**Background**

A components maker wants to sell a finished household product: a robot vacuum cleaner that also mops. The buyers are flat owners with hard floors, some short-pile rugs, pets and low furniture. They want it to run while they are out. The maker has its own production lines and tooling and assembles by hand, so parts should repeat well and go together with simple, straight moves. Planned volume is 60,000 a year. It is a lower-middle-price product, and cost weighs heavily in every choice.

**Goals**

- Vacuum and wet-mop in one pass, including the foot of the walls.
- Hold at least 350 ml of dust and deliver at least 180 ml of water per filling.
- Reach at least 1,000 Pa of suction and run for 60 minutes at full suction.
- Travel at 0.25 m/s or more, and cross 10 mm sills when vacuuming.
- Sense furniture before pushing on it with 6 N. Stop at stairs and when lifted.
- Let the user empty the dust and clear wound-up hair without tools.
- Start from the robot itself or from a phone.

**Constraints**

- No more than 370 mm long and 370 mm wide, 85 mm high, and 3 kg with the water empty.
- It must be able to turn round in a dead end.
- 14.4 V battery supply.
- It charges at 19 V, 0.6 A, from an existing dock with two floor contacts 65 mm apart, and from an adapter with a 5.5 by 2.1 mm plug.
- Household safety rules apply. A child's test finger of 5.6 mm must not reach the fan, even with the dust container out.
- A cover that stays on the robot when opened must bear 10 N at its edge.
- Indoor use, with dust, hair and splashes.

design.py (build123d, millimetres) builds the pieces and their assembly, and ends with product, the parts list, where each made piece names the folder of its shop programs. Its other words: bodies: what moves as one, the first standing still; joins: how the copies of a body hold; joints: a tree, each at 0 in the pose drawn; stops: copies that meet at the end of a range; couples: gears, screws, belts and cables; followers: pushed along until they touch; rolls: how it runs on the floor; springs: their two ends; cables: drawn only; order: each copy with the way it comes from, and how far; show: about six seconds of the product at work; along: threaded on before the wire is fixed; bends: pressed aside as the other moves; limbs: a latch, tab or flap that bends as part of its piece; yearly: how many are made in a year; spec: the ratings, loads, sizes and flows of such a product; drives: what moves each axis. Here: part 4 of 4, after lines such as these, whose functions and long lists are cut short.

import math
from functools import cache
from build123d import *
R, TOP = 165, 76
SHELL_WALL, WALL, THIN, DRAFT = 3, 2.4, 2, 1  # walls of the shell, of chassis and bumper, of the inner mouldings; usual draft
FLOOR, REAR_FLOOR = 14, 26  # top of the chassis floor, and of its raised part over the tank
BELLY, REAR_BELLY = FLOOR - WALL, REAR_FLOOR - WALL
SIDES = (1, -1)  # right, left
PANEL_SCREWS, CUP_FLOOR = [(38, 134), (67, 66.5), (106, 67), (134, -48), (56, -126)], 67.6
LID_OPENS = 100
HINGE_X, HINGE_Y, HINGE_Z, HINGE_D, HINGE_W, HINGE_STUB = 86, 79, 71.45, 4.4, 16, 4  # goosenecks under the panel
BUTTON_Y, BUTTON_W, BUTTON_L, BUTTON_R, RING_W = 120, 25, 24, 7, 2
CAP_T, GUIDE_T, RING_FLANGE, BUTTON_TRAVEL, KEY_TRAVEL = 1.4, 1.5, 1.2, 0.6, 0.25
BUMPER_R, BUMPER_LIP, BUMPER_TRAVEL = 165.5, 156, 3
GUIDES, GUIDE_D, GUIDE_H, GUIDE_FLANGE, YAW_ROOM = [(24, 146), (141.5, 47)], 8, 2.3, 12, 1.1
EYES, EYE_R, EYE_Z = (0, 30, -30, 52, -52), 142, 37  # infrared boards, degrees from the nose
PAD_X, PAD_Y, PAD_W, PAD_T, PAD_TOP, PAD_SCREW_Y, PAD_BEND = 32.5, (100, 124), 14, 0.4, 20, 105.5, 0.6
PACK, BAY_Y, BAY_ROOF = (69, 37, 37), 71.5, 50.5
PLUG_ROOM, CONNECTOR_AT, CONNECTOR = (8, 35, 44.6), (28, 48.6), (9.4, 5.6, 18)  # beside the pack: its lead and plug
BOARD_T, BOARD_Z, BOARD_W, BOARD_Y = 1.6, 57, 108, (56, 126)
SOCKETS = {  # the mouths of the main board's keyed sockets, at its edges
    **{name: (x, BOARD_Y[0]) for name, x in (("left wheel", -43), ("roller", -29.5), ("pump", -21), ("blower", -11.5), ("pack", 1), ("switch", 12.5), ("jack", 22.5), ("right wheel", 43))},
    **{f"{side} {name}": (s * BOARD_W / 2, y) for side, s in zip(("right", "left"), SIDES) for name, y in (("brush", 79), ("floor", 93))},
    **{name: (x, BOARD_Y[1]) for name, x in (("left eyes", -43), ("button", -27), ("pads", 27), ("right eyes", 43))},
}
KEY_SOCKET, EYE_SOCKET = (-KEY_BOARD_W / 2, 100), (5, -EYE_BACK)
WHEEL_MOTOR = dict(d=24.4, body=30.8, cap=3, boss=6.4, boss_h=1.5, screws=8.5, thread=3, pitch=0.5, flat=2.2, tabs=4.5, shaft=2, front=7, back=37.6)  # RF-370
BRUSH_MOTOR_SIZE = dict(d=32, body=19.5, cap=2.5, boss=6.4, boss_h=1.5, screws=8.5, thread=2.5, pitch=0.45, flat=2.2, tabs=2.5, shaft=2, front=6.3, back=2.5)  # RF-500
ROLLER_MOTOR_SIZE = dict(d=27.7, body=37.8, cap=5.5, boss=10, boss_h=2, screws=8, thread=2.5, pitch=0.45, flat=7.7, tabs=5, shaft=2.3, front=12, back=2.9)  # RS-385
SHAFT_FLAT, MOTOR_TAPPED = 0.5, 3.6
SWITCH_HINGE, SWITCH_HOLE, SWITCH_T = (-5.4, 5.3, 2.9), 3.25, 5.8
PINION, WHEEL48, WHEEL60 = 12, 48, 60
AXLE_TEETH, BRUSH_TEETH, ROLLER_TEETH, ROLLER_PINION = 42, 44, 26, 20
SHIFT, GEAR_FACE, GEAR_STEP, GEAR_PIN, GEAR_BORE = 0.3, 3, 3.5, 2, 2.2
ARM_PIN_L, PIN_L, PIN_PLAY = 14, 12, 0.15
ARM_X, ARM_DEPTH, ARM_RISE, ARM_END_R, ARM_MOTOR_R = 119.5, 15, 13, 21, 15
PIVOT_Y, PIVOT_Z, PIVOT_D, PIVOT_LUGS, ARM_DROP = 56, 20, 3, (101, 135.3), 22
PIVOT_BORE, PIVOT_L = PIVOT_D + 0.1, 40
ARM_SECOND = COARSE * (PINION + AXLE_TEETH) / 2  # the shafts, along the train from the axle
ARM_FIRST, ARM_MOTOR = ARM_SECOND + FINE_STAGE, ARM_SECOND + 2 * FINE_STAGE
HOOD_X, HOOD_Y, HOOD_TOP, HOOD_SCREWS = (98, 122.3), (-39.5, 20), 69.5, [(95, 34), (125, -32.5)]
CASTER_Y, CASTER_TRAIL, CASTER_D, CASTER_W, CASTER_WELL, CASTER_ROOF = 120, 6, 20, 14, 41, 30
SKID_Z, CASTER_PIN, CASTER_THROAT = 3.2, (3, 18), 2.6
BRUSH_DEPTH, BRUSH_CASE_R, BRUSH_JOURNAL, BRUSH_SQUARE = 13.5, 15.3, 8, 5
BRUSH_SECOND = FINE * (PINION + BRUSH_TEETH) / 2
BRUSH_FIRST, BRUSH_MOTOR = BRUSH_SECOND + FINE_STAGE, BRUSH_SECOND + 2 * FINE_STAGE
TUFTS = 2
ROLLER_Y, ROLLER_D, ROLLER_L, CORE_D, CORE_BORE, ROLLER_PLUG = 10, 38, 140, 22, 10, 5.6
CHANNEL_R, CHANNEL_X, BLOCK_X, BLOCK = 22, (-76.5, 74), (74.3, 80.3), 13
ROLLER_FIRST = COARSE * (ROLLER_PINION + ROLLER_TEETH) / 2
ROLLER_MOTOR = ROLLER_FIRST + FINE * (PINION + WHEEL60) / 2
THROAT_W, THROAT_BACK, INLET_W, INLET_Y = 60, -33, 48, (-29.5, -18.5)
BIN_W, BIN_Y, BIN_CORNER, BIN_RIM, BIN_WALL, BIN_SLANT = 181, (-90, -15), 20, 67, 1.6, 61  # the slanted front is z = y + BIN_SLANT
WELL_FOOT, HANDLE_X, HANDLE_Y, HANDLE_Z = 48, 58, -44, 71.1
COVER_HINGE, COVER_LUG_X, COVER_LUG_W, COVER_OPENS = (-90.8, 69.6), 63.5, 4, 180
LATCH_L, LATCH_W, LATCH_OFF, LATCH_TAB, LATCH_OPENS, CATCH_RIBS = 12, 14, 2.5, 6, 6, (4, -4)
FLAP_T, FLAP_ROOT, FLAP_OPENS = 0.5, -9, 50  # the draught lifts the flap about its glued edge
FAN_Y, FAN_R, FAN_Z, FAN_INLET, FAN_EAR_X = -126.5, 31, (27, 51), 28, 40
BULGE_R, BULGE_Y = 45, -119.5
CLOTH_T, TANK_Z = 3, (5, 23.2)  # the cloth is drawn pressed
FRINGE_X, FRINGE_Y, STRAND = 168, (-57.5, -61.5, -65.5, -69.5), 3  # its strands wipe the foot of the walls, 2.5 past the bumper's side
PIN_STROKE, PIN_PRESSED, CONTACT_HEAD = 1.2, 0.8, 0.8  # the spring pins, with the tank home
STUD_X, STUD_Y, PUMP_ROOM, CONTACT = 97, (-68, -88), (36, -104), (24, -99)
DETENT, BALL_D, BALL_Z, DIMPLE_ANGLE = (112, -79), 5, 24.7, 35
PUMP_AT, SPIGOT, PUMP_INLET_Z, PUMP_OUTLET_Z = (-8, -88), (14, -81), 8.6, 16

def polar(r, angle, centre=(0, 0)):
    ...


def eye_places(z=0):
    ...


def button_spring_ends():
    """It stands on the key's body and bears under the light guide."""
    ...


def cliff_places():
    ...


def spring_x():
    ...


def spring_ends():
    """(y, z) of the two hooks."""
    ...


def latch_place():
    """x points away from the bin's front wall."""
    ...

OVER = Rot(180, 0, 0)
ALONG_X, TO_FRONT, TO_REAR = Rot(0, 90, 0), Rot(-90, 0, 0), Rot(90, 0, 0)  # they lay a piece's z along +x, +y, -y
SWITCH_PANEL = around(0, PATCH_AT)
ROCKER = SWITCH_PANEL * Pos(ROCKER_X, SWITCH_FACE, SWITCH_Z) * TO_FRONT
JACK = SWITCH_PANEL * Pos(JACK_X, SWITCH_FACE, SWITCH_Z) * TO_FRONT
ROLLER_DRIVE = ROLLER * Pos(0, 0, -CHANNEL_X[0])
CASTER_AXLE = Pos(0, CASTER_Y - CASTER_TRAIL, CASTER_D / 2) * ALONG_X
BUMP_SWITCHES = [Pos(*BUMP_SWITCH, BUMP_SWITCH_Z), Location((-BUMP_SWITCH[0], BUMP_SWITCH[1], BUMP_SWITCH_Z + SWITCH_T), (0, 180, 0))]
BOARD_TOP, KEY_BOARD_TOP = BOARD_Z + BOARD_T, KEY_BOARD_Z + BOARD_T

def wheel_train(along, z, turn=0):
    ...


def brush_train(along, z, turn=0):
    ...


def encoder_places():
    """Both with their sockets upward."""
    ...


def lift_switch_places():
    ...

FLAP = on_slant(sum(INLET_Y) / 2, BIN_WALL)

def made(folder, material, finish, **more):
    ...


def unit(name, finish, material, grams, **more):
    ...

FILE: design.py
def motor_threads(m):
    return [{"male": False, "d": m["thread"], "pitch": m["pitch"], "from": [0, s * m["screws"], 0], "to": [0, s * m["screws"], -MOTOR_TAPPED]} for s in SIDES]


def of(piece, *numbers):
    return [f"{piece}-{n}" for n in numbers]


def every(piece, count):
    return of(piece, *range(1, count + 1))


def one_each(n, *pieces):
    return [f"{piece}-{n}" for piece in pieces]


def spot(place, *point):
    return list((place * Pos(*point)).position if point else place.position)


def way(place, *direction):
    return list(Vector(spot(place, *direction)) - place.position)


def hinge(name, on, place, **more):
    """A hinge about a place's z, for the body of the same name."""
    return {"name": name, "type": "hinge", "on": on, "moves": name, "at": spot(place), "axis": way(place, 0, 0, 1), **more}


def slide(name, on, at, axis, travel, **more):
    return {"name": name, "type": "slide", "on": on, "moves": name, "at": list(at), "axis": axis, "range": [0, travel], **more}


def mesh(follows, drive, teeth_driving, teeth_driven, *between):
    return {"follows": follows, "drive": drive, "ratio": -teeth_driving / teeth_driven, "between": list(between)}


def put(names, towards=None, travel=20, **more):
    names = [names] if isinstance(names, str) else names
    return {"put": names, **({"from": list(towards), "travel": travel} if towards else {}), **more}


UP, DOWN, FRONT, REAR, RIGHT, LEFT = (0, 0, 1), (0, 0, -1), (0, 1, 0), (0, -1, 0), (1, 0, 0), (-1, 0, 0)
BLACK, GLOSS, GREY, WHITE, SMOKED = "#232325 plastic", "#101012 plastic", "#55585c plastic", "#ecebe4 plastic", "#0b0b10 plastic"
POM = "acetal (POM)"
BIG_SCREW, SMALL_SCREW, TINY_SCREW = {"bought": "TAPPING 2.9x9.5"}, {"bought": "TAPPING 2.2x6.5"}, {"bought": "TAPPING 1.7x10"}
MICROSWITCH = "snap-action microswitch 12.8 x 6.5 x 5.8 with lever and solder pins, 3 A, 0.8 N"
TACT = "tactile switch 6 x 6 x 4.3, surface mount, 1.6 N"
ROCKER_SWITCH = "slim rectangular rocker switch 21 x 9.5, cut-out 19 x 6.8, 1-pole, 10 A"
MOTOR_370 = "brushed DC motor 370 with flatted shaft and rear shaft, 12 V, 5600 rpm, 3 W"
MOTOR_500 = "flat brushed DC motor 500 with flatted shaft, 12 V, 8500 rpm, 2 W"
MOTOR_385 = "small brushed DC motor 385, 12 V, 9500 rpm, with flatted shaft"
BLOWER = "brushless suction motor 62 x 24 with centrifugal fan and driver, 14.4 V, 20 W, 15000 rpm"
SPRING_PIN = "spring-loaded contact pin 4 x 11, 2 A, 3 N, with its spring inside"
BALL_PLUNGER = "press-fit ball plunger 6 x 7 with collar, stainless, 6.5 to 13 N, with its spring inside"

PIECES = {
    "Chassis": made("chassis", "ABS", BLACK),
    "Shell": made("shell", "ABS", "#2b2b2d plastic"),
    "Top panel": made("top_panel", "ABS", BLACK),
    "Lid": made("lid", "ABS", BLACK),
    "Trim": made("trim", "ABS", "chrome"),
    "Button ring": made("button_ring", "ABS", "chrome"),
    "Button cap": made("button_cap", "ABS", BLACK),
    "Button light guide": made("button_light_guide", "PC", "#4fd880 plastic"),
    "Button spring": made("button_spring", "spring steel", "spring steel"),
    "Wifi light guide": made("wifi_light_guide", "PC", "#2b45b8 plastic"),
    "Side window": made("side_window", "PC", SMOKED),
    "Switch panel": made("switch_panel", "ABS", GLOSS),
    "Bumper": made("bumper", "ABS", "#2b2b2d plastic"),
    "Front window": made("front_window", "PC", SMOKED),
    "Rubber strip": made("rubber_strip", "TPE", "#1a1a1a rubber"),
    "Lower strip": made("lower_strip", "ABS", BLACK),
    "Guide bush": made("guide_bush", POM, BLACK),
    "Bumper leaf": made("bumper_leaf", "stainless spring steel 301", "stainless steel", flexible=True),
    "Battery door": made("battery_door", "ABS", BLACK),
    "Pack cushion": made("pack_cushion", "foam", "black foam"),
    "Charging pad": made("charging_pad", "brass C260", "nickel"),
    "Main board": made("main_board", "FR4", "green plastic"),
    "Button board": made("button_board", "FR4", "green plastic"),
    "Sensor board": made("sensor_board", "FR4", "green plastic"),
    "Right arm case": made("right_arm_case", "ABS", BLACK),
    "Left arm case": made("left_arm_case", "ABS", BLACK),
    "Right arm cover": made("right_arm_cover", "ABS", BLACK),
    "Left arm cover": made("left_arm_cover", "ABS", BLACK),
    "Pinion": made("pinion", POM, WHITE),
    "First gear": made("first_gear", POM, WHITE),
    "Second gear": made("second_gear", POM, WHITE),
    "Axle gear": made("axle_gear", POM, WHITE),
    "Axle": made("axle", "cold-heading steel C10C", "nickel"),
    "Wheel hub": made("wheel_hub", "ABS", BLACK),
    "Tyre": made("tyre", "TPE", "#3a3b3d rubber"),
    "Arm spring": made("arm_spring", "spring steel", "spring steel"),
    "Right hood": made("right_hood", "ABS", BLACK),
    "Left hood": made("left_hood", "ABS", BLACK),
    "Caster fork": made("caster_fork", POM, BLACK),
    "Caster stem": made("caster_stem", "cold-heading steel C10C", "nickel"),
    "Caster wheel": made("caster_wheel", "PA6", WHITE),
    "Brush case": made("brush_case", "ABS", BLACK),
    "Brush cover": made("brush_cover", "ABS", BLACK),
    "Brush gear": made("brush_gear", POM, WHITE),
    "Felt washer": made("felt_washer", "felt", "grey felt"),
    "Brush hub": made("brush_hub", "PP", BLACK),
    "Roller housing": made("roller_housing", "ABS", BLACK),
    "Roller case": made("roller_case", "ABS", BLACK),
    "Roller cover": made("roller_cover", "ABS", BLACK),
    "Roller pinion": made("roller_pinion", "alloy steel 42CrMo4", "steel"),
    "Roller cluster": made("roller_cluster", POM, WHITE),
    "Roller gear": made("roller_gear", POM, WHITE),
    "Roller core": made("roller_core", "ABS", GREY),
    "Blade": made("blade", "TPE", "#55585c rubber"),
    "Drive cap": made("drive_cap", POM, GREY),
    "Idle cap": made("idle_cap", POM, GREY),
    "Bearing block": made("bearing_block", POM, GREY),
    "Roller guard": made("roller_guard", "ABS", GREY),
    "Floor lip": made("floor_lip", "rubber", "black rubber"),
    "Bin": made("bin", "PC", "clear"),
    "Bin cover": made("bin_cover", "PC", "clear"),
    "Cover seal": made("cover_seal", "silicone", "#55585c rubber"),
    "Bin handle": made("bin_handle", "ABS", GREY),
    "Dust flap": made("dust_flap", "rubber", "black rubber"),
    "Foam filter": made("foam_filter", "foam", "black foam"),
    "Inlet gasket": made("inlet_gasket", "foam", "black foam"),
    "Outlet gasket": made("outlet_gasket", "foam", "black foam"),
    "Duct": made("duct", "ABS", BLACK),
    "Blower gasket": made("blower_gasket", "foam", "black foam"),
    "Blower mount": made("blower_mount", "rubber", "black rubber"),
    "Tank": made("tank", "ABS", "#93a7ba clear plastic"),
    "Tank base": made("tank_base", "ABS", BLACK),
    "Fill plug": made("fill_plug", "silicone", "#f07a1e rubber"),
    "Tank contact": made("tank_contact", "brass C260", "nickel"),
    "Inlet seal": made("inlet_seal", "silicone", "white rubber"),
    "Mop cloth": made("mop_cloth", "fabric", "#8d9095 fabric"),

    **dict.fromkeys(["Shell screw", "Leaf screw", "Spring screw", "Hood screw", "Blower screw", "Housing screw"], BIG_SCREW),
    **dict.fromkeys(["Button board screw", "Panel screw", "Sensor screw", "Strip screw", "Guide screw", "Cliff screw", "Board screw", "Door screw", "Pad screw",
                     "Arm screw", "Hub screw", "Roller cover screw", "Roller case screw", "Pump screw"], SMALL_SCREW),
    **dict.fromkeys(["Bump switch screw", "Lift switch screw"], TINY_SCREW),
    "Brush case screw": {"bought": "TAPPING 2.9x13"},
    **dict.fromkeys(["Brush motor screw", "Roller motor screw"], {"bought": "ISO7045 M2.5x5"}),  # all motor screws carry a patch of thread locker
    "Wheel motor screw": {"bought": "ISO7045 M3x5"},
    "Arm gear pin": {"bought": f"ISO2338 {GEAR_PIN}x{ARM_PIN_L}"},
    "Gear pin": {"bought": f"ISO2338 {GEAR_PIN}x{PIN_L}"},
    **dict.fromkeys(["Handle pin", "Cover pin"], unit("grooved pin ISO 8741 2 x 8, grooved over half its length", "steel", "steel", 0.2)),
    "Pivot pin": unit(f"clevis pin ISO 2341 A {PIVOT_D} x {PIVOT_L}", "zinc steel", "steel", 2.4),
    "Caster pin": {"bought": f"ISO2338 {CASTER_PIN[0]}x{CASTER_PIN[1]}"},
    "Caster clip": {"bought": "DIN6799 3.2"},
    "Catch magnet": {"bought": "MAGNET 10x3"},
    "Lid magnet": {"bought": "MAGNET 10x1"},
    "Charging jack": {"bought": "JACK 5.5x2.1"},
    "Jack nut": {"bought": "ISO4035 M8x1"},
    "Bearing inner ring": {"bought": "BEARING 684"},
    "Bearing outer ring": {"bought": "BEARING 684"},
    "Axle bush": unit("sintered bronze bush 5 x 9 x 5", "bronze", "sintered bronze", 1.45),
    "Brush bush": unit("sintered bronze bush 8 x 10 x 4", "bronze", "sintered bronze", 0.75),
    "Roller bush": unit("sintered bronze bush 8 x 12 x 8", "bronze", "sintered bronze", 3.3),
    "Key": unit(TACT, BLACK, "PA6", 0.2),
    "Key button": unit(TACT, BLACK, "PA6", 0.05),
    "Power switch": unit(ROCKER_SWITCH, BLACK, "PA6", 2.2),
    "Rocker": unit(ROCKER_SWITCH, BLACK, "PA6", 0.3),
    "Bump switch": unit(MICROSWITCH, BLACK, "PA6", 0.5),
    "Bump lever": unit(MICROSWITCH, "stainless steel", "stainless steel 304", 0.1),
    "Lift switch": unit(MICROSWITCH, BLACK, "PA6", 0.5),
    "Lift lever": unit(MICROSWITCH, "stainless steel", "stainless steel 304", 0.1),
    "Cliff sensor": unit("reflective infrared sensor 16 x 7 in a housing, 3.3 V, 20 mA", GLOSS, "PC", 1.5),
    "Battery pack": unit("lithium-ion battery pack 4S1P 18650, 14.4 V, 2600 mAh, 10 A peak, with protection board and thermistor", "#2a62b8 plastic", "PVC", 213),
    "Pack connector": unit("3-pole wire-to-wire plug and panel socket, pitch 3, latching, 10 A", BLACK, "PA6", 1.2),
    "Wheel motor": unit(MOTOR_370, "zinc steel", "steel", 50, threads=motor_threads(WHEEL_MOTOR)),
    "Wheel motor shaft": unit(MOTOR_370, "steel", "steel", 1.1),
    "Encoder": unit("two-channel Hall encoder board for 370 motors, 3.3 V", "green plastic", "FR4", 2),
    "Encoder magnet": unit("push-on multipole magnet disc 12 x 2.5, plastic-bonded ferrite, bore 2", "dark grey plastic", "ferrite", 1),
    "Brush motor": unit(MOTOR_500, "zinc steel", "steel", 45, threads=motor_threads(BRUSH_MOTOR_SIZE)),
    "Brush motor shaft": unit(MOTOR_500, "steel", "steel", 0.22),
    "Roller motor": unit(MOTOR_385, "zinc steel", "steel", 75, threads=motor_threads(ROLLER_MOTOR_SIZE)),
    "Roller motor shaft": unit(MOTOR_385, "steel", "steel", 0.48),
    "Tuft": unit("tuft of nylon bristles 0.2 x 56", BLACK, "PA6", 0.4, flexible=True),
    "Bristle strip": unit("nylon strip brush with dovetail back, 136 long", WHITE, "PA6", 2.5, flexible=True),
    "Pleated filter": unit("pleated HEPA filter cassette 106 x 27 x 10 in an ABS frame", WHITE, "ABS", 11),
    "Filter seal": unit("self-adhesive closed-cell foam tape 3 x 8", "black foam", "foam", 0.7),
    "Vent membrane": unit("vent membrane 8 x 0.3 on a self-adhesive polyester ring, passes air, holds 0.3 bar of water", WHITE, "PET", 0.02),
    "Blower": unit(BLOWER, BLACK, "PBT-GF30", 62),
    "Impeller": unit(BLOWER, WHITE, "PBT-GF30", 23),
    "Spring pin": unit(SPRING_PIN, "gold", "brass", 0.7),
    "Spring pin plunger": unit(SPRING_PIN, "gold", "brass", 0.2),
    "Ball plunger": unit(BALL_PLUNGER, "stainless steel", "stainless steel 304", 0.5),
    "Plunger ball": unit(BALL_PLUNGER, "steel", "stainless steel 420", 0.5),
    "Pump": unit("miniature diaphragm water pump, 12 V, 0.5 W, 20 ml/min", WHITE, "PP", 14),
    "Pressure hose": unit("silicone hose 2 x 4", "white rubber", "silicone", 0.3, flexible=True),
    "Suction hose": unit("silicone hose 2.8 x 4.6, 12 long", "white rubber", "silicone", 0.15, flexible=True),
    "Strainer": unit("suction strainer with 3 mm hose stem", WHITE, "PP", 0.2),
    "Hook tape": unit("hook-and-loop tape 16 wide, adhesive hook side and sew-on loop side", BLACK, "PA6", 0.4, flexible=True),
}

BODIES = {
    "body": ["Chassis-1"],
    "lid": ["Lid-1", "Lid magnet-1"],
    "button": ["Button cap-1", "Button light guide-1"],
    "key": ["Key button-1"],
    "rocker": ["Rocker-1"],
    "bumper": one_each(1, "Bumper", "Front window", "Rubber strip", "Lower strip") + every("Strip screw", 6),
    "caster": one_each(1, "Caster fork", "Caster stem", "Caster clip", "Caster pin"),
    "caster wheel": ["Caster wheel-1"],
    "roller": one_each(1, "Roller gear", "Roller core", "Drive cap", "Idle cap", "Bearing inner ring") + every("Blade", 2) + every("Bristle strip", 2),
    "roller cluster": ["Roller cluster-1"],
    "roller rotor": ["Roller motor shaft-1", "Roller pinion-1"],
    "impeller": ["Impeller-1"],
    "bin": one_each(1, "Bin", "Dust flap", "Foam filter", "Pleated filter", "Filter seal"),
    "bin cover": ["Bin cover-1", "Cover seal-1", *every("Cover pin", 2)],
    "handle": ["Bin handle-1", *every("Handle pin", 2)],
    "tank": one_each(1, "Tank", "Tank base", "Fill plug", "Pump", "Pressure hose", "Suction hose", "Inlet seal", "Strainer", "Mop cloth")
    + every("Tank contact", 2) + every("Vent membrane", 2) + every("Pump screw", 2) + every("Hook tape", 4),
}

JOINS = [
    *[[name, "Top panel-1", "glue"] for name in one_each(1, "Trim", "Button ring", "Wifi light guide")],
    *[[name, "Shell-1", "glue"] for name in one_each(1, "Side window", "Catch magnet")],
    *[[name, "Bumper-1", "glue"] for name in one_each(1, "Front window", "Rubber strip")],
    *[[name, "Roller core-1", "press"] for name in one_each(1, "Drive cap", "Idle cap")],
    *[[name, "Tank base-1", "glue"] for name in every("Hook tape", 4)],
    *[["Mop cloth-1", name, "sew"] for name in every("Hook tape", 4)],  # the loop halves are sewn on, and the cloth peels off with them; each pair is one piece
    ["Button light guide-1", "Button cap-1", "glue"],
    ["Lid magnet-1", "Lid-1", "glue"],
    ["Key-1", "Button board-1", "solder"],
    ["Switch panel-1", "Chassis-1", "glue"],
    ["Power switch-1", "Switch panel-1", "snap"],
    ["Pack connector-1", "Chassis-1", "snap"],
    ["Pack cushion-1", "Battery pack-1", "glue"],
    ["Caster stem-1", "Caster fork-1", "press"],
    ["Caster pin-1", "Caster fork-1", "snap"],
    ["Roller pinion-1", "Roller motor shaft-1", "glue"],
    ["Roller bush-1", "Roller case-1", "press"],
    ["Gear pin-5", "Roller case-1", "press"],
    ["Bearing inner ring-1", "Idle cap-1", "press"],
    ["Bearing outer ring-1", "Bearing block-1", "press"],
    ["Roller guard-1", "Roller housing-1", "snap"],
    ["Floor lip-1", "Roller guard-1", "glue"],
    ["Cover seal-1", "Bin cover-1", "press"],
    ["Filter seal-1", "Pleated filter-1", "glue"],
    ["Filter seal-1", "Bin-1", "press"],
    ["Dust flap-1", "Bin-1", "glue"],
    ["Inlet gasket-1", "Roller housing-1", "glue"],
    ["Outlet gasket-1", "Duct-1", "glue"],
    ["Blower gasket-1", "Blower-1", "glue"],
    ["Tank-1", "Tank base-1", "weld"],  # ultrasonic
    ["Fill plug-1", "Tank-1", "press"],
    ["Strainer-1", "Inlet seal-1", "press"],
    ["Suction hose-1", "Strainer-1", "press"],
    ["Suction hose-1", "Pump-1", "press"],
    ["Pressure hose-1", "Pump-1", "press"],
    ["Pressure hose-1", "Tank base-1", "press"],
]

JOINTS = [
    hinge("lid", "body", Pos(0, HINGE_Y, HINGE_Z) * Rot(0, -90, 0), range=[0, LID_OPENS], holds_by="hand"),
    slide("button", "body", (0, BUTTON_Y, TOP), DOWN, BUTTON_TRAVEL),
    slide("key", "body", (0, BUTTON_Y, KEY_BOARD_TOP), DOWN, KEY_TRAVEL),
    hinge("rocker", "body", ROCKER * Pos(0, 0, 0.75) * TO_FRONT, range=[0, 22], holds_by=["Rocker-1", "Power switch-1"]),
    # The bumper also yaws 0.6 degrees about either outer bush, so that a knock on one side trips that side's switch
    slide("bumper", "body", (0, GUIDES[0][1], BELLY), REAR, BUMPER_TRAVEL),
    hinge("caster", "body", Pos(0, CASTER_Y, CASTER_ROOF)),
    hinge("caster wheel", "caster", CASTER_AXLE),
    hinge("roller", "body", ROLLER_DRIVE),
    hinge("roller cluster", "body", ROLLER_DRIVE * Pos(ROLLER_FIRST, 0, THIN + 4)),
    hinge("roller rotor", "body", ROLLER_DRIVE * Pos(ROLLER_MOTOR, 0)),
    hinge("impeller", "body", Pos(0, FAN_Y, FAN_Z[0] + 6)),
    # Its weight and the shut lid keep the bin in
    slide("bin", "body", (0, sum(BIN_Y) / 2, REAR_FLOOR), UP, 60, comes_out=True, holds_by="hand", after={"lid": LID_OPENS}),
    hinge("bin cover", "bin", Pos(0, *COVER_HINGE) * ALONG_X, range=[0, COVER_OPENS], holds_by=["Bin cover-1", "Bin-1"], after={"lid": LID_OPENS, "bin": 60, "bin latch": LATCH_OPENS}),
    hinge("handle", "bin cover", Pos(0, HANDLE_Y, HANDLE_Z) * Rot(0, -90, 0), range=[0, 90], holds_by="hand", after={"lid": LID_OPENS}),
    slide("tank", "body", (0, STUD_Y[0], TANK_Z[1]), REAR, 55, comes_out=True, holds_by=["Plunger ball-1", "Tank-1"]),
]
STOPS = [
    {"joint": "lid", "at": 0, "between": ["Lid-1", "Shell-1"]},
    {"joint": "lid", "at": LID_OPENS, "between": ["Lid-1", "Top panel-1"]},
    {"joint": "bin cover", "at": 0, "between": ["Bin cover-1", "Bin-1"]},
    {"joint": "bin cover", "at": COVER_OPENS, "between": ["Bin cover-1", "Bin-1"]},
    {"joint": "bumper", "at": 0, "between": ["Lower strip-1", "Guide bush-1"]},
    {"joint": "bumper", "at": BUMPER_TRAVEL, "between": ["Lower strip-1", "Guide bush-1"]},
]
COUPLES = [
    mesh("roller cluster", "roller", ROLLER_TEETH, ROLLER_PINION, "Roller cluster-1", "Roller gear-1"),
    mesh("roller rotor", "roller cluster", WHEEL60, PINION, "Roller pinion-1", "Roller cluster-1"),
]
FOLLOWERS = [{"joint": "key", "between": ["Key button-1", "Button light guide-1"], "toward": -1}]
DRIVES = [
    {"joint": "roller", "by": ["Roller motor-1", "Roller motor shaft-1"], "rated": 0.042, "peak": 0.26, "speed": 1230 * 6},
    {"joint": "impeller", "by": ["Blower-1", "Impeller-1"], "rated": 0.01, "peak": 0.02, "speed": 15000 * 6},
]
SPRINGS = [{"copy": "Button spring-1", "from": ["body", [0, BUTTON_Y, button_spring_ends()[0]]], "to": ["button", [0, BUTTON_Y, button_spring_ends()[1]]]}]
MODULES = []

for k, (side, s) in enumerate(zip(("right", "left"), SIDES)):
    n, out, inward = k + 1, (s, 0, 0), (-s, 0, 0)
    arm, wheel, brush, case, cover = f"{side} arm", f"{side} wheel", f"{side} brush", f"{side.title()} arm case-1", f"{side.title()} arm cover-1"
    pair, tufts, arm_screws = (2 * k + 1, 2 * k + 2), of("Tuft", *range(TUFTS * k + 1, TUFTS * n + 1)), of("Arm screw", *range(4 * k + 1, 4 * k + 5))
    BODIES |= {
        arm: [case, cover, *one_each(n, "Wheel motor", "Encoder", "Lift switch", "Lift switch screw"), *arm_screws, *of("Wheel motor screw", *pair), *of("Arm gear pin", n, n + 2), *of("Axle bush", n, n + 2)],
        wheel: one_each(n, "Axle", "Axle gear", "Wheel hub", "Tyre"),
        f"{wheel} second gear": of("Second gear", n),
        f"{wheel} first gear": of("First gear", n),
        f"{wheel} rotor": one_each(n, "Wheel motor shaft", "Pinion", "Encoder magnet"),
        f"{side} lift lever": of("Lift lever", n),
        f"{side} bump lever": of("Bump lever", n),
        f"{side} spring pin": of("Spring pin plunger", n),
        f"{side} detent": of("Plunger ball", n),
        brush: one_each(n, "Brush gear", "Brush hub", "Hub screw", "Felt washer") + tufts,
        f"{brush} second gear": of("First gear", n + 4),
        f"{brush} first gear": of("First gear", n + 2),
        f"{brush} rotor": [f"Brush motor shaft-{n}", f"Pinion-{n + 2}"],
    }
    JOINS += [
        *[[name, case, "press"] for name in of("Axle bush", n, n + 2) + of("Arm gear pin", n, n + 2)],
        *[[name, f"Brush case-{n}", "press"] for name in of("Gear pin", n, n + 2, n + 5)],
        *[[name, "Chassis-1", "press"] for name in one_each(n, "Spring pin", "Ball plunger")],
        *[[f"Brush hub-{n}", name, "overmould"] for name in tufts],
        *[[*one_each(n, a, b), "press"] for a, b in (("Axle gear", "Axle"), ("Wheel hub", "Axle"), ("Pinion", "Wheel motor shaft"), ("Encoder magnet", "Wheel motor shaft"))],
        [f"Pinion-{n + 2}", f"Brush motor shaft-{n}", "press"],
        [f"Brush bush-{n}", f"Brush cover-{n}", "press"],
        [f"Encoder-{n}", f"Wheel motor-{n}", "solder"],
        [f"Tyre-{n}", f"Wheel hub-{n}", "overmould"],
        [f"Tank contact-{n}", "Tank-1", "press"],
        [f"Vent membrane-{n}", "Tank-1", "glue"],
        [f"Handle pin-{n}", "Bin handle-1", "press"],
        [f"Cover pin-{n}", "Bin cover-1", "press"],
    ]
    JOINTS += [
        hinge(arm, "body", Pos(s * ARM_X, PIVOT_Y, PIVOT_Z) * ALONG_X, range=[0, ARM_DROP], lifted=True),
        *[hinge(name, arm, Pos(wheel_train(along, z)[k].position) * Rot(0, -90, 0)) for name, along, z in (
            (wheel, 0, 0), (f"{wheel} second gear", ARM_SECOND, 10), (f"{wheel} first gear", ARM_FIRST, 6), (f"{wheel} rotor", ARM_MOTOR, 0))],
        *[hinge(name, "body", brush_train(along, z)[k]) for name, along, z in (
            (brush, 0, BRUSH_DEPTH + THIN), (f"{brush} second gear", BRUSH_SECOND, 10), (f"{brush} first gear", BRUSH_FIRST, 6), (f"{brush} rotor", BRUSH_MOTOR, 0))],
        hinge(f"{side} lift lever", arm, lift_switch_places()[k] * Pos(SWITCH_HINGE) * OVER, range=[0, 10.5]),
        hinge(f"{side} bump lever", "body", BUMP_SWITCHES[k] * Pos(SWITCH_HINGE) * OVER, range=[0, 10.5]),
        slide(f"{side} spring pin", "body", (s * CONTACT[0], CONTACT[1], REAR_FLOOR), UP, PIN_STROKE, range=[-PIN_PRESSED, PIN_STROKE - PIN_PRESSED]),
        slide(f"{side} detent", "body", (s * DETENT[0], DETENT[1], BALL_Z), UP, 1.4),
    ]
    STOPS += [{"joint": arm, "at": 0, "between": [case, f"{side.title()} hood-1"]}, {"joint": arm, "at": ARM_DROP, "between": [cover, "Chassis-1"]}]
    COUPLES += [
        mesh(f"{wheel} second gear", wheel, AXLE_TEETH, PINION, f"Second gear-{n}", f"Axle gear-{n}"),
        mesh(f"{wheel} first gear", f"{wheel} second gear", WHEEL48, PINION, f"First gear-{n}", f"Second gear-{n}"),
        mesh(f"{wheel} rotor", f"{wheel} first gear", WHEEL48, PINION, f"Pinion-{n}", f"First gear-{n}"),
        mesh(f"{brush} second gear", brush, BRUSH_TEETH, PINION, f"First gear-{n + 4}", f"Brush gear-{n}"),
        mesh(f"{brush} first gear", f"{brush} second gear", WHEEL48, PINION, f"First gear-{n + 2}", f"First gear-{n + 4}"),
        mesh(f"{brush} rotor", f"{brush} first gear", WHEEL48, PINION, f"Pinion-{n + 2}", f"First gear-{n + 2}"),
    ]
    FOLLOWERS += [
        {"joint": f"{side} lift lever", "between": [f"Lift lever-{n}", "Chassis-1"], "toward": -1},
        {"joint": f"{side} bump lever", "between": [f"Bump lever-{n}", "Bumper-1"], "toward": -1},
        {"joint": f"{side} spring pin", "between": [f"Spring pin plunger-{n}", f"Tank contact-{n}", "Tank-1"], "toward": -1},
        {"joint": f"{side} detent", "between": [f"Plunger ball-{n}", "Tank-1"], "toward": -1},
    ]
    DRIVES += [
        {"joint": wheel, "by": one_each(n, "Wheel motor", "Wheel motor shaft"), "rated": 0.12, "peak": 0.6, "speed": 85 * 6},
        {"joint": brush, "by": one_each(n, "Brush motor", "Brush motor shaft"), "rated": 0.04, "peak": 0.2, "speed": 123 * 6},
    ]
    SPRINGS += [{"copy": f"Arm spring-{n}", "from": [arm, [s * spring_x(), *spring_ends()[0]]], "to": ["body", [s * spring_x(), *spring_ends()[1]]]}]
    MODULES += [
        {"group": f"{wheel} motor", "steps": [
            put(one_each(n, "Wheel motor", "Wheel motor shaft")), put(f"Encoder-{n}", inward), put(f"Encoder magnet-{n}", inward)]},
        {"group": f"{wheel} axle", "steps": [put(f"Axle gear-{n}"), put(f"Axle-{n}", out, 35)]},
        {"group": wheel, "steps": [put(f"Wheel hub-{n}"), put(f"Tyre-{n}", out)]},  # moulded over the hub, not pushed on
        {"group": arm, "steps": [
            put(case), put(f"Axle bush-{n}", inward), put([f"Axle bush-{n + 2}", *of("Arm gear pin", n, n + 2)], out), put(f"@{wheel} motor", inward, 30),
            put(of("Wheel motor screw", *pair), out), put(f"Pinion-{n}", out), put(f"First gear-{n}", out), put(f"Second gear-{n}", out), put(f"@{wheel} axle", out, 40),
            put(f"@{wheel}", inward), put(cover, out), put(arm_screws, out), put(one_each(n, "Lift switch", "Lift lever"), out), put(f"Lift switch screw-{n}", out)]},
        {"group": f"{brush} cover", "steps": [put(f"Brush cover-{n}"), put(f"Brush bush-{n}", UP)]},
        {"group": f"{brush} drive", "steps": [
            put(f"Brush case-{n}"), put(of("Gear pin", n, n + 2, n + 5), DOWN), put(one_each(n, "Brush motor", "Brush motor shaft"), UP),
            put(of("Brush motor screw", *pair), DOWN), put(f"Pinion-{n + 2}", DOWN),
            put(f"First gear-{n + 2}", DOWN), put(f"First gear-{n + 4}", DOWN), put(f"Brush gear-{n}", DOWN), put(f"@{brush} cover", DOWN)]},
        {"group": brush, "steps": [put(tufts), put(f"Brush hub-{n}", DOWN)]},  # moulded over the tufts, not pushed on
    ]

SWITCH_OUT = way(SWITCH_PANEL, 0, 1, 0)
SWITCH_IN = way(SWITCH_PANEL, 0, -1, 0)
ORDER = [
    *MODULES,
    {"group": "caster wheel", "steps": [put("Caster wheel-1"), put("Caster pin-1", RIGHT)]},
    {"group": "caster", "steps": [put("Caster fork-1"), put("Caster stem-1", DOWN, 45), put("@caster wheel", DOWN)]},
    {"group": "roller", "steps": [
        put("Roller core-1"), put(every("Blade", 2) + every("Bristle strip", 2), RIGHT, ROLLER_L), put("Drive cap-1", LEFT), put("Idle cap-1", RIGHT),
        put(["Bearing inner ring-1", "Bearing outer ring-1"], RIGHT), put("Bearing block-1", RIGHT)]},
    {"group": "roller motor", "steps": [put(["Roller motor-1", "Roller motor shaft-1"]), put("Roller pinion-1", LEFT)]},
    {"group": "roller drive", "steps": [
        put("Roller case-1"), put(["Roller bush-1", "Gear pin-5"], LEFT), put("@roller motor", RIGHT), put(every("Roller motor screw", 2), LEFT),
        put("Roller gear-1", LEFT, 30), put("Roller cluster-1", LEFT), put("Roller cover-1", LEFT), put(every("Roller cover screw", 4), LEFT)]},
    {"group": "roller module", "steps": [
        put("Roller housing-1"), put("@roller", DOWN, 35), put("@roller drive", LEFT, 50), put(every("Roller case screw", 2), LEFT), put("Inlet gasket-1", UP)]},
    {"group": "guard", "steps": [put("Roller guard-1"), put("Floor lip-1", DOWN)]},
    {"group": "duct", "steps": [put("Duct-1"), put("Outlet gasket-1", FRONT)]},
    {"group": "bin cover", "steps": [put("Bin cover-1"), put("Cover seal-1", DOWN), put("Bin handle-1", UP), put("Handle pin-1", RIGHT, 40), put("Handle pin-2", LEFT, 40)]},
    {"group": "filter", "steps": [put("Pleated filter-1"), put("Filter seal-1", FRONT)]},
    {"group": "bin", "steps": [
        put("Bin-1"), put("Dust flap-1", UP, 45), put("Foam filter-1", REAR), put("@filter", REAR), put("@bin cover", UP), put("Cover pin-1", RIGHT, 30), put("Cover pin-2", LEFT, 30)]},
    {"group": "button", "steps": [put("Button cap-1"), put("Button light guide-1", DOWN)]},
    {"group": "button board", "steps": [put("Button board-1"), put(["Key-1", "Key button-1"], UP)]},
    {"group": "top panel", "steps": [
        put("Top panel-1"), put("Trim-1", UP), put(["Button ring-1", "Wifi light guide-1"], DOWN), put("@button", DOWN), put("Button spring-1", DOWN),
        put("@button board", DOWN), put(every("Button board screw", 2), DOWN)]},
    {"group": "lid", "steps": [put("Lid-1"), put("Lid magnet-1", DOWN)]},
    {"group": "switch panel", "steps": [
        put("Switch panel-1"), put(["Power switch-1", "Rocker-1"], SWITCH_OUT, 30), put("Charging jack-1", SWITCH_OUT, 30), put("Jack nut-1", SWITCH_IN)]},
    {"group": "shell", "steps": [
        put("Shell-1"), put("Catch magnet-1", UP), put("@lid", UP, 30), put("@top panel", UP, 30), put(every("Panel screw", 2 * len(PANEL_SCREWS)), DOWN, 60),
        put("Side window-1", DOWN, 40), put(every("Sensor board", 6), DOWN, 30), put(every("Sensor screw", 6), DOWN, 30)]},
    {"group": "bumper", "steps": [put("Bumper-1"), put(["Front window-1", "Rubber strip-1"], FRONT, 150)]},
    {"group": "pack", "steps": [put("Battery pack-1"), put("Pack cushion-1", UP)]},
    {"group": "strainer", "steps": [put("Strainer-1"), put("Inlet seal-1", FRONT), put("Suction hose-1", FRONT)]},
    {"group": "tank top", "steps": [put("Tank-1"), put([*every("Tank contact", 2), "Fill plug-1"], UP), put(every("Vent membrane", 2), DOWN)]},
    {"group": "cloth", "steps": [put("Mop cloth-1"), put(every("Hook tape", 4), UP)]},
    {"group": "pump", "steps": [put("Pump-1"), put("@strainer", REAR), put("Pressure hose-1", RIGHT)]},
    {"group": "tank", "steps": [
        put("Tank base-1"), put("@pump", UP), put(every("Pump screw", 2), UP), put("@tank top", UP, 25), put("@cloth", DOWN)]},

    put("Chassis-1"),
    *[put(one_each(n, *parts), DOWN, 35) for parts in (("Spring pin", "Spring pin plunger"), ("Ball plunger", "Plunger ball")) for n in (1, 2)],
    *[put(one_each(n, "Bump switch", "Bump lever"), UP, 60) for n in (1, 2)],
    put([*every("Cliff sensor", 6), "Bumper leaf-1", "Pack connector-1"], UP, 60),
    put([*every("Cliff screw", 6), *every("Bump switch screw", 2), "Leaf screw-1"], UP, 60),
    put(every("Charging pad", 2), DOWN), put(every("Pad screw", 2), DOWN),
    put("@caster", DOWN, 40), put("Caster clip-1", LEFT, 15),
    put("@roller module", UP, 75), put(every("Housing screw", 4), DOWN),
    put(["@right brush drive", "@left brush drive"], UP, 70), put(every("Brush case screw", 6), DOWN),
    put(["@right arm", "@left arm"], UP, 75), put("Pivot pin-1", RIGHT, 60), put("Pivot pin-2", LEFT, 60),
    put(["Right hood-1", "Left hood-1"], UP, 60), put(every("Hood screw", 4), DOWN),
    put(every("Spring screw", 2), UP), put(every("Arm spring", 2), UP),
    put(every("Blower mount", 2), UP, 30), put(["Blower-1", "Impeller-1"], UP, 50), put(["Blower gasket-1", *of("Blower mount", 3, 4)], UP, 30),
    put("@duct", UP, 30), put(every("Blower screw", 2), UP, 40),
    put("Main board-1", UP), put(every("Board screw", 4), UP), put("@switch panel", UP, 30),
    put("@bin", UP, 55),
    # The shell is held 80 above its seat while its seven leads are plugged in under its rim
    put("@shell", UP, 80), put(every("Shell screw", 6), DOWN, 70),
    put("@bumper", FRONT, 160), put("Lower strip-1", DOWN), put(every("Strip screw", 6), DOWN),
    put(every("Guide bush", 8), DOWN, 30), put(every("Guide screw", 8), DOWN, 30),
    put("@pack", DOWN, 55), put("Battery door-1", DOWN), put(every("Door screw", 3), DOWN),
    put("@guard", DOWN, 25),
    put(every("Felt washer", 2), DOWN), put(["@right brush", "@left brush"], DOWN), put(every("Hub screw", 2), DOWN),
    put("@tank", REAR, 125, aside={name: [0, 0, 1.1] for name in every("Plunger ball", 2)}),
]


def harness(d, colours, *corners, on="body", terminals=(), free_end=None):
    """A bundle of cores that runs straight from corner to corner and bends round each.
    terminals: where each core starts. free_end: (body, point) from which it hangs free to the first corner."""
    points, count = [Vector(corner) for corner in corners], len(colours)
    ways = [(b - a).normalized() for a, b in zip(points, points[1:])]
    spread = 0.55 * d / math.sin(math.pi / count) if count > 1 else 0
    across = Plane((0, 0, 0), z_dir=ways[0]).x_dir * spread
    spine = [(free_end[0], Vector(free_end[1]), ways[0], across)] if free_end else []
    spine.append((on, points[0], ways[0], across))
    for corner, before, after in zip(points[1:], ways, ways[1:]):
        angle = before.get_angle(after)
        reach = max((3.5 * d + spread) * math.tan(math.radians(angle) / 2), d)
        spine.append((on, corner - before * reach, before, across))
        across = across.rotate(Axis((0, 0, 0), before.cross(after)), angle) if angle > 0.01 else across
        spine.append((on, corner + after * reach, after, across))
    spine.append((on, points[-1], ways[-1], across))
    cores = [[[body, list(point + aside.rotate(Axis((0, 0, 0), along), 360 * k / count)), list(along)] for body, point, along, aside in spine] for k in range(count)]
    for core, terminal in zip(cores, terminals):
        core[0][1] = terminal
    return [{"d": d, "finish": f"{colour} plastic", "through": core} for colour, core in zip(colours, cores)]


def lead(d, colour, *corners, on="body"):
    return harness(d, [colour], *corners, on=on)[0]


PLUG_Z, EYE_PLUG_Z = BOARD_TOP + 2.4, EYE_Z + BOARD_T + 2.1
FINE_WIRE, WIRE, THICK_WIRE = 0.7, 1, 1.5  # 28, 24 and 20 AWG
CORES = ("red", "black", "white", "yellow", "blue", "green", "orange")
POLES = ((1, "red"), (-1, "black"))


def from_rear(socket, pin=0, up=0):
    (x, y), deep = SOCKETS[socket], {"pack": 11, "switch": 11, "roller": 7}.get(socket, 3)  # VH and Micro-Fit sockets; PH and GH ones
    return (x + pin, y - 24, PLUG_Z + up), (x + pin, y + deep, PLUG_Z + up)

def from_under_board(socket, pin=0):
    """Up past the board's edge and into a socket at its front or side."""
    x, y = SOCKETS[socket]
    mouth, out = (Vector(x + pin, y), Vector(0, 6)) if y == BOARD_Y[1] else (Vector(x, y + pin), Vector(math.copysign(6, x), 0))
    return mouth + out + Vector(0, 0, BOARD_Z - 7), mouth + out + Vector(0, 0, PLUG_Z), mouth + Vector(0, 0, PLUG_Z)


def past_bin(lane, socket, pin=0):
    """Forward between the bin and the right wheel hood, each in a lane of its own, then across over the roller."""
    x, z, y = HOOD_X[0] - 4, REAR_FLOOR + 8 + 1.8 * lane, ROLLER_Y + 2.5 * lane
    return (x, HOOD_Y[0] - 8, z), (x, y - 4, z), (CHANNEL_X[1], y, BOARD_Z - 4), (SOCKETS[socket][0] + pin, y, BOARD_Z - 4), *from_rear(socket, pin)


def from_switch(switch):
    """The two terminals of a microswitch, and the first corners of their wires."""
    return [spot(switch, x, -5, 2.9) for x in (0, -5.08)], [spot(switch, -2.54, -y, 2.9) for y in (5, 14)]


def from_eye(k):
    return [spot(eye_places(EYE_PLUG_Z)[k], EYE_SOCKET[0], EYE_SOCKET[1] - back, 0) for back in (0, 8)]


# Supply rails
#   VM, 14.4 V, 2.2 A in work, 6.4 A with the roller jammed, 8.8 A with all motors stalled: battery pack, its plug, 8 A slow fuse, rocker switch;
#     plug, VH sockets, rocker and 20 AWG wires bear 10 A. It feeds all motors, pulsed down to their 12 V
#   3.3 V, 2 A: step-down converter on the main board, which shuts off under 12 V to spare the pack; controller, gyroscope, Wi-Fi, encoders, sensors and lamps
#   19 V, 0.6 A: the dock through the pads, or the adapter through the jack. It feeds only the charger, a CN3704 that holds 0.6 A and 16.8 V by itself,
#     starts without the controller and wakes a flat pack. The charger's output lies on the pack's side of the rocker.
#     Pads and jack have three-way PH plugs of one pin-out, which fit no motor's socket
# Drivers, inputs and their cables
#   each wheel motor (1 A stalled): a DRV8870 bridge, 3.6 A; one harness of 7 cores carries motor, encoder and lift switch
#   roller motor (4.3 A stalled): a DRV8874 bridge, 6 A, that limits at 4.3 A even on a full pack; a pair of 20 AWG wires
#     and a Micro-Fit 3.0 socket, 7 A, which the rocker's VH plug doesn't fit
#   side brush motors (0.45 A stalled each): an AO3400A with a diode; a pair of wires to each
#   pump: an AO3401A in its plus lead, behind a 0.2 A resettable fuse, so that the spring pins are dead unless it runs; a GH socket and a pair of 28 AWG wires
#   blower (1.4 A): its own driver; 4 cores with supply, speed and tachometer. A pull-down on the speed line stops it while the controller is off
#   cliff sensors and bump switches: controller inputs, by the "floor" sockets; sensor boards: by the "eyes" sockets; those on one socket share its supply cores
#   key and lamps: the "button" socket. Nothing has a brake; the rocker switch cuts all drives, on the dock too
#   The leads of the button board and the sensor boards hang in service loops, long enough for the shell to be lifted by 80 with 20 to spare
CABLES = [
    # The pack's own lead is long enough for the pack to come out of its bay before it is unplugged
    *harness(THICK_WIRE, CORES[:3], (PLUG_ROOM[0] + 4, BAY_Y - PACK[1] / 2, 39), (PLUG_ROOM[0] + 4, 47, 39), (PLUG_ROOM[0] + 4, 47, 15), (*CONNECTOR_AT, 15),
             (*CONNECTOR_AT, BAY_ROOF + WALL - CONNECTOR[2])),
    *harness(THICK_WIRE, CORES[:3], (*CONNECTOR_AT, BAY_ROOF + WALL + 3), (*CONNECTOR_AT, 66.5), (SOCKETS["pack"][0], 34, 66.5),
             (SOCKETS["pack"][0], 48, PLUG_Z), from_rear("pack")[1]),
    *[lead(THICK_WIRE, "red", spot(ROCKER, x, 0, -16.5), spot(ROCKER, x, 0, -26), *past_bin(lane, "switch", pin)) for x, lane, pin in ((0, 4, 2), (7, 3, -2))],
    *harness(WIRE, CORES[:2], spot(JACK, 0, 0, -13), spot(JACK, 0, 0, -24), *past_bin(5.3, "jack", -1)),
    *harness(WIRE, CORES[:4], (*polar(FAN_R, 30, (0, FAN_Y)), 34), (60, -104, 34), (94, -84, 34), *past_bin(-0.3, "blower")),
    lead(FINE_WIRE, "red", (*CONTACT, REAR_FLOOR + 8), (*CONTACT, 39), (80, CONTACT[1], 39), (94, -80, 37), *past_bin(1, "pump", -0.6)),
    lead(FINE_WIRE, "black", (-CONTACT[0], CONTACT[1], REAR_FLOOR + 8), (-CONTACT[0], CONTACT[1], FAN_Z[1] + 1), (FAN_EAR_X, CONTACT[1], FAN_Z[1] + 1), (66, CONTACT[1], 41),
         (80, CONTACT[1], 41), (94, -80, 39), *past_bin(2, "pump", 0.6)),  # between blower and duct
    # The pump's leads are long enough to be soldered with the tank's halves lying side by side
    *[lead(0.8, colour, (s * CONTACT[0], CONTACT[1], TANK_Z[1] - CONTACT_HEAD - 5.5), (s * CONTACT[0], CONTACT[1], 9), (s * 26, -50.5, 12), (PUMP_AT[0] + 3 * s, -50.5, 12),
           (PUMP_AT[0] + 3 * s, PUMP_AT[1] + 34, 12), on="tank") for s, colour in POLES],
    *[lead(THICK_WIRE, colour, *[spot(ROLLER_DRIVE, ROLLER_MOTOR + s * ROLLER_MOTOR_SIZE["d"] / 3, 0, -z) for z in (42.8, 48.5 + s / 2)], *from_rear("roller", up=1.5 + 1.5 * s)) for s, colour in POLES],
    *[lead(WIRE, colour, (s * PAD_X, PAD_Y[0], PAD_TOP), (s * PAD_X, PAD_Y[0], 44), (SOCKETS["pads"][0] + 1 + s, 112, 49), *from_under_board("pads", 1 + s)) for s, colour in POLES],
    *harness(FINE_WIRE, CORES[:5], *[(x, y, KEY_BOARD_TOP + 2.1) for x, y in (KEY_SOCKET, (-75, KEY_SOCKET[1]), (-75, 112), (-48, 112), (-27, 133))],
             (-27, 133, PLUG_Z), (*SOCKETS["button"], PLUG_Z)),
    *harness(FINE_WIRE, CORES[:5], *from_eye(0), (27, 119, EYE_PLUG_Z), (29, 130, 28), (38, 132, 28), *from_under_board("right eyes", -5)),
    *harness(FINE_WIRE, CORES[:5], from_eye(5)[0], (-95.4, -48, EYE_PLUG_Z), (-95.4, -4, EYE_PLUG_Z), (-95.4, 14, 67), (-95.4, 32, 67), (-76, 48, 67), (-76, 76, 58), (-62, 104, 64),
         (-56, 132, PLUG_Z), (-48, 132, PLUG_Z), (SOCKETS["left eyes"][0] - 5, BOARD_Y[1], PLUG_Z)),
]
for k, (side, s) in enumerate(zip(("right", "left"), SIDES)):
    encoder, switch, motor = encoder_places()[k], lift_switch_places()[k], brush_train(BRUSH_MOTOR, 0)[k]
    near, far = [[spot(motor, x * BRUSH_MOTOR_SIZE["d"] / 3, 0, -z) for z in (22, 28)] for x in (-1, 1)]
    brush_x, brush_y = SOCKETS[f"{side} brush"]
    (lift_terminals, lift_start), (bump_terminals, bump_start) = from_switch(switch), from_switch(BUMP_SWITCHES[k])
    CABLES += [
        *harness(0.8, CORES, (s * 62, 38, 58), (s * 43, 38, PLUG_Z), from_rear(f"{side} wheel")[1], free_end=(f"{side} arm", spot(encoder, 0, -8.1, -37.3))),
        *harness(FINE_WIRE, CORES[1:3], *lift_start, (s * 138, 55.5, 60.5), (s * 86.4, 55.5, 60.5), spot(encoder, 0, -17, -33.1), spot(encoder, 0, -11, -33.1),
                 on=f"{side} arm", terminals=lift_terminals),
        lead(WIRE, "red", *near, (s * 66, brush_y + 1, PLUG_Z), (brush_x, brush_y + 1, PLUG_Z)),
        lead(WIRE, "black", *far, (s * 60, 60, PLUG_Z), (s * 60, brush_y - 1, PLUG_Z), (brush_x, brush_y - 1, PLUG_Z)),
        *harness(FINE_WIRE, CORES[:5], *from_eye(1 + k), (s * 55, 98, 24), (s * 55, 122, 24), *from_under_board(f"{side} eyes")),
        *harness(FINE_WIRE, CORES[:5], *from_eye(3 + k), (s * 86, 76, EYE_PLUG_Z), (s * 86, 100, 36), (s * 80, 108, 54), (s * 58, 112, 54), (s * 57, 128, 44), *from_under_board(f"{side} eyes", 4)),
        *harness(FINE_WIRE, CORES[:4], *[spot(cliff_places()[k], 0, 0, z) for z in (FLOOR + 9.5, 31)], (s * 56, 112, 33), *from_under_board(f"{side} floor", 4)),
        *harness(FINE_WIRE, CORES[:4], *[spot(cliff_places()[k + 2], 0, 0, z) for z in (FLOOR + 9.5, 31.5)], (s * 84, 88, 32), *from_under_board(f"{side} floor", -4)),
        # From the rear floor sensor round the shell's post, along the wall past the wheel arm and over its pivot
        *harness(FINE_WIRE, CORES[:4], *[spot(cliff_places()[k + 4], 0, 0, z) for z in (FLOOR + 9.5, 28)], (s * 156.8, -7, 28), (s * 148.5, 12, 28), (s * 145.8, 31, 28),
                 (s * 140, 51, 27), (s * 124, 71, 31), (s * 84, 83.5, 34), *from_under_board(f"{side} floor", -7.5)),
        *harness(FINE_WIRE, CORES[1:3], *bump_start, (s * 68, 104, 33), (s * 62, 96, 38), *from_under_board(f"{side} floor"), terminals=bump_terminals),
    ]

product = {
    "name": "Robot vacuum cleaner with mop tank",
    "yearly": 60000,
    "pieces": PIECES,
    "bodies": BODIES,
    "joins": JOINS,
    "joints": JOINTS,
    "stops": STOPS,
    "couples": COUPLES,
    "followers": FOLLOWERS,
    "springs": SPRINGS,
    "bends": [["Bumper leaf-1", "Bumper-1"]],
    "limbs": [{"name": "flap", "of": "Dust flap-1", "box": [[-INLET_W, FLAP_ROOT, -1], [INLET_W, INLET_W, 2]],
               "at": spot(FLAP, 0, FLAP_ROOT, FLAP_T / 2), "axis": RIGHT, "range": [0, FLAP_OPENS]},
              {"name": "bin latch", "of": "Bin cover-1", "box": [[-LATCH_W, BIN_Y[1] + 1, WELL_FOOT], [LATCH_W, 0, BIN_RIM - 1]],
               "at": spot(latch_place(), LATCH_OFF + 2, 0, -1), "axis": RIGHT, "range": [0, LATCH_OPENS]}],
    "drives": DRIVES,
    "rolls": {"along": FRONT, "wheels": [["right wheel", "Tyre-1"], ["left wheel", "Tyre-2"], ["caster wheel", "Caster wheel-1"]]},
    "cables": CABLES,
    "order": ORDER,
    "show": [
        {"move": {"button": BUTTON_TRAVEL}, "light": True, "seconds": 0.3},
        {"move": {"button": 0, "roll": 400, "right brush": -720, "left brush": 720, "roller": 2160, "impeller": 3600}, "seconds": 2, "steady": True},
        {"move": {"bumper": BUMPER_TRAVEL}, "seconds": 0.2},
        {"move": {"bumper": 0, "roll": 300, "caster": 180}, "seconds": 0.7},
        {"move": {"lid": LID_OPENS}, "seconds": 0.9},
        {"move": {"handle": 90}, "seconds": 0.3},
        {"move": {"bin": 60}, "seconds": 0.6},
        {"move": {"handle": 0, "bin latch": LATCH_OPENS}, "seconds": 0.2},
        {"move": {"bin cover": 110, "tank": 55}, "seconds": 0.8},
    ],
    "spec": {
        "size": [2 * FRINGE_X, 2 * R + 1.5, TOP + 0.3],
        "grams": 2600,
        "volts": 14.4,
        "loads": [{"joint": "lid", "newtons": 10}],  # a harder push on the open lid slides or tips the robot
        "flows": [
            {"of": "air", "in": [0, ROLLER_Y - ROLLER_D / 2, FLOOR + 3], "out": [-FAN_R + 12, FAN_Y - FAN_R + 4, sum(FAN_Z) / 2], "open": {"flap": FLAP_OPENS}},
            {"of": "water", "in": [0, BULGE_Y - 10, sum(TANK_Z) / 2], "out": [*SPIGOT, CLOTH_T + 1.2], "bore": 1.2},
        ],
    },
}
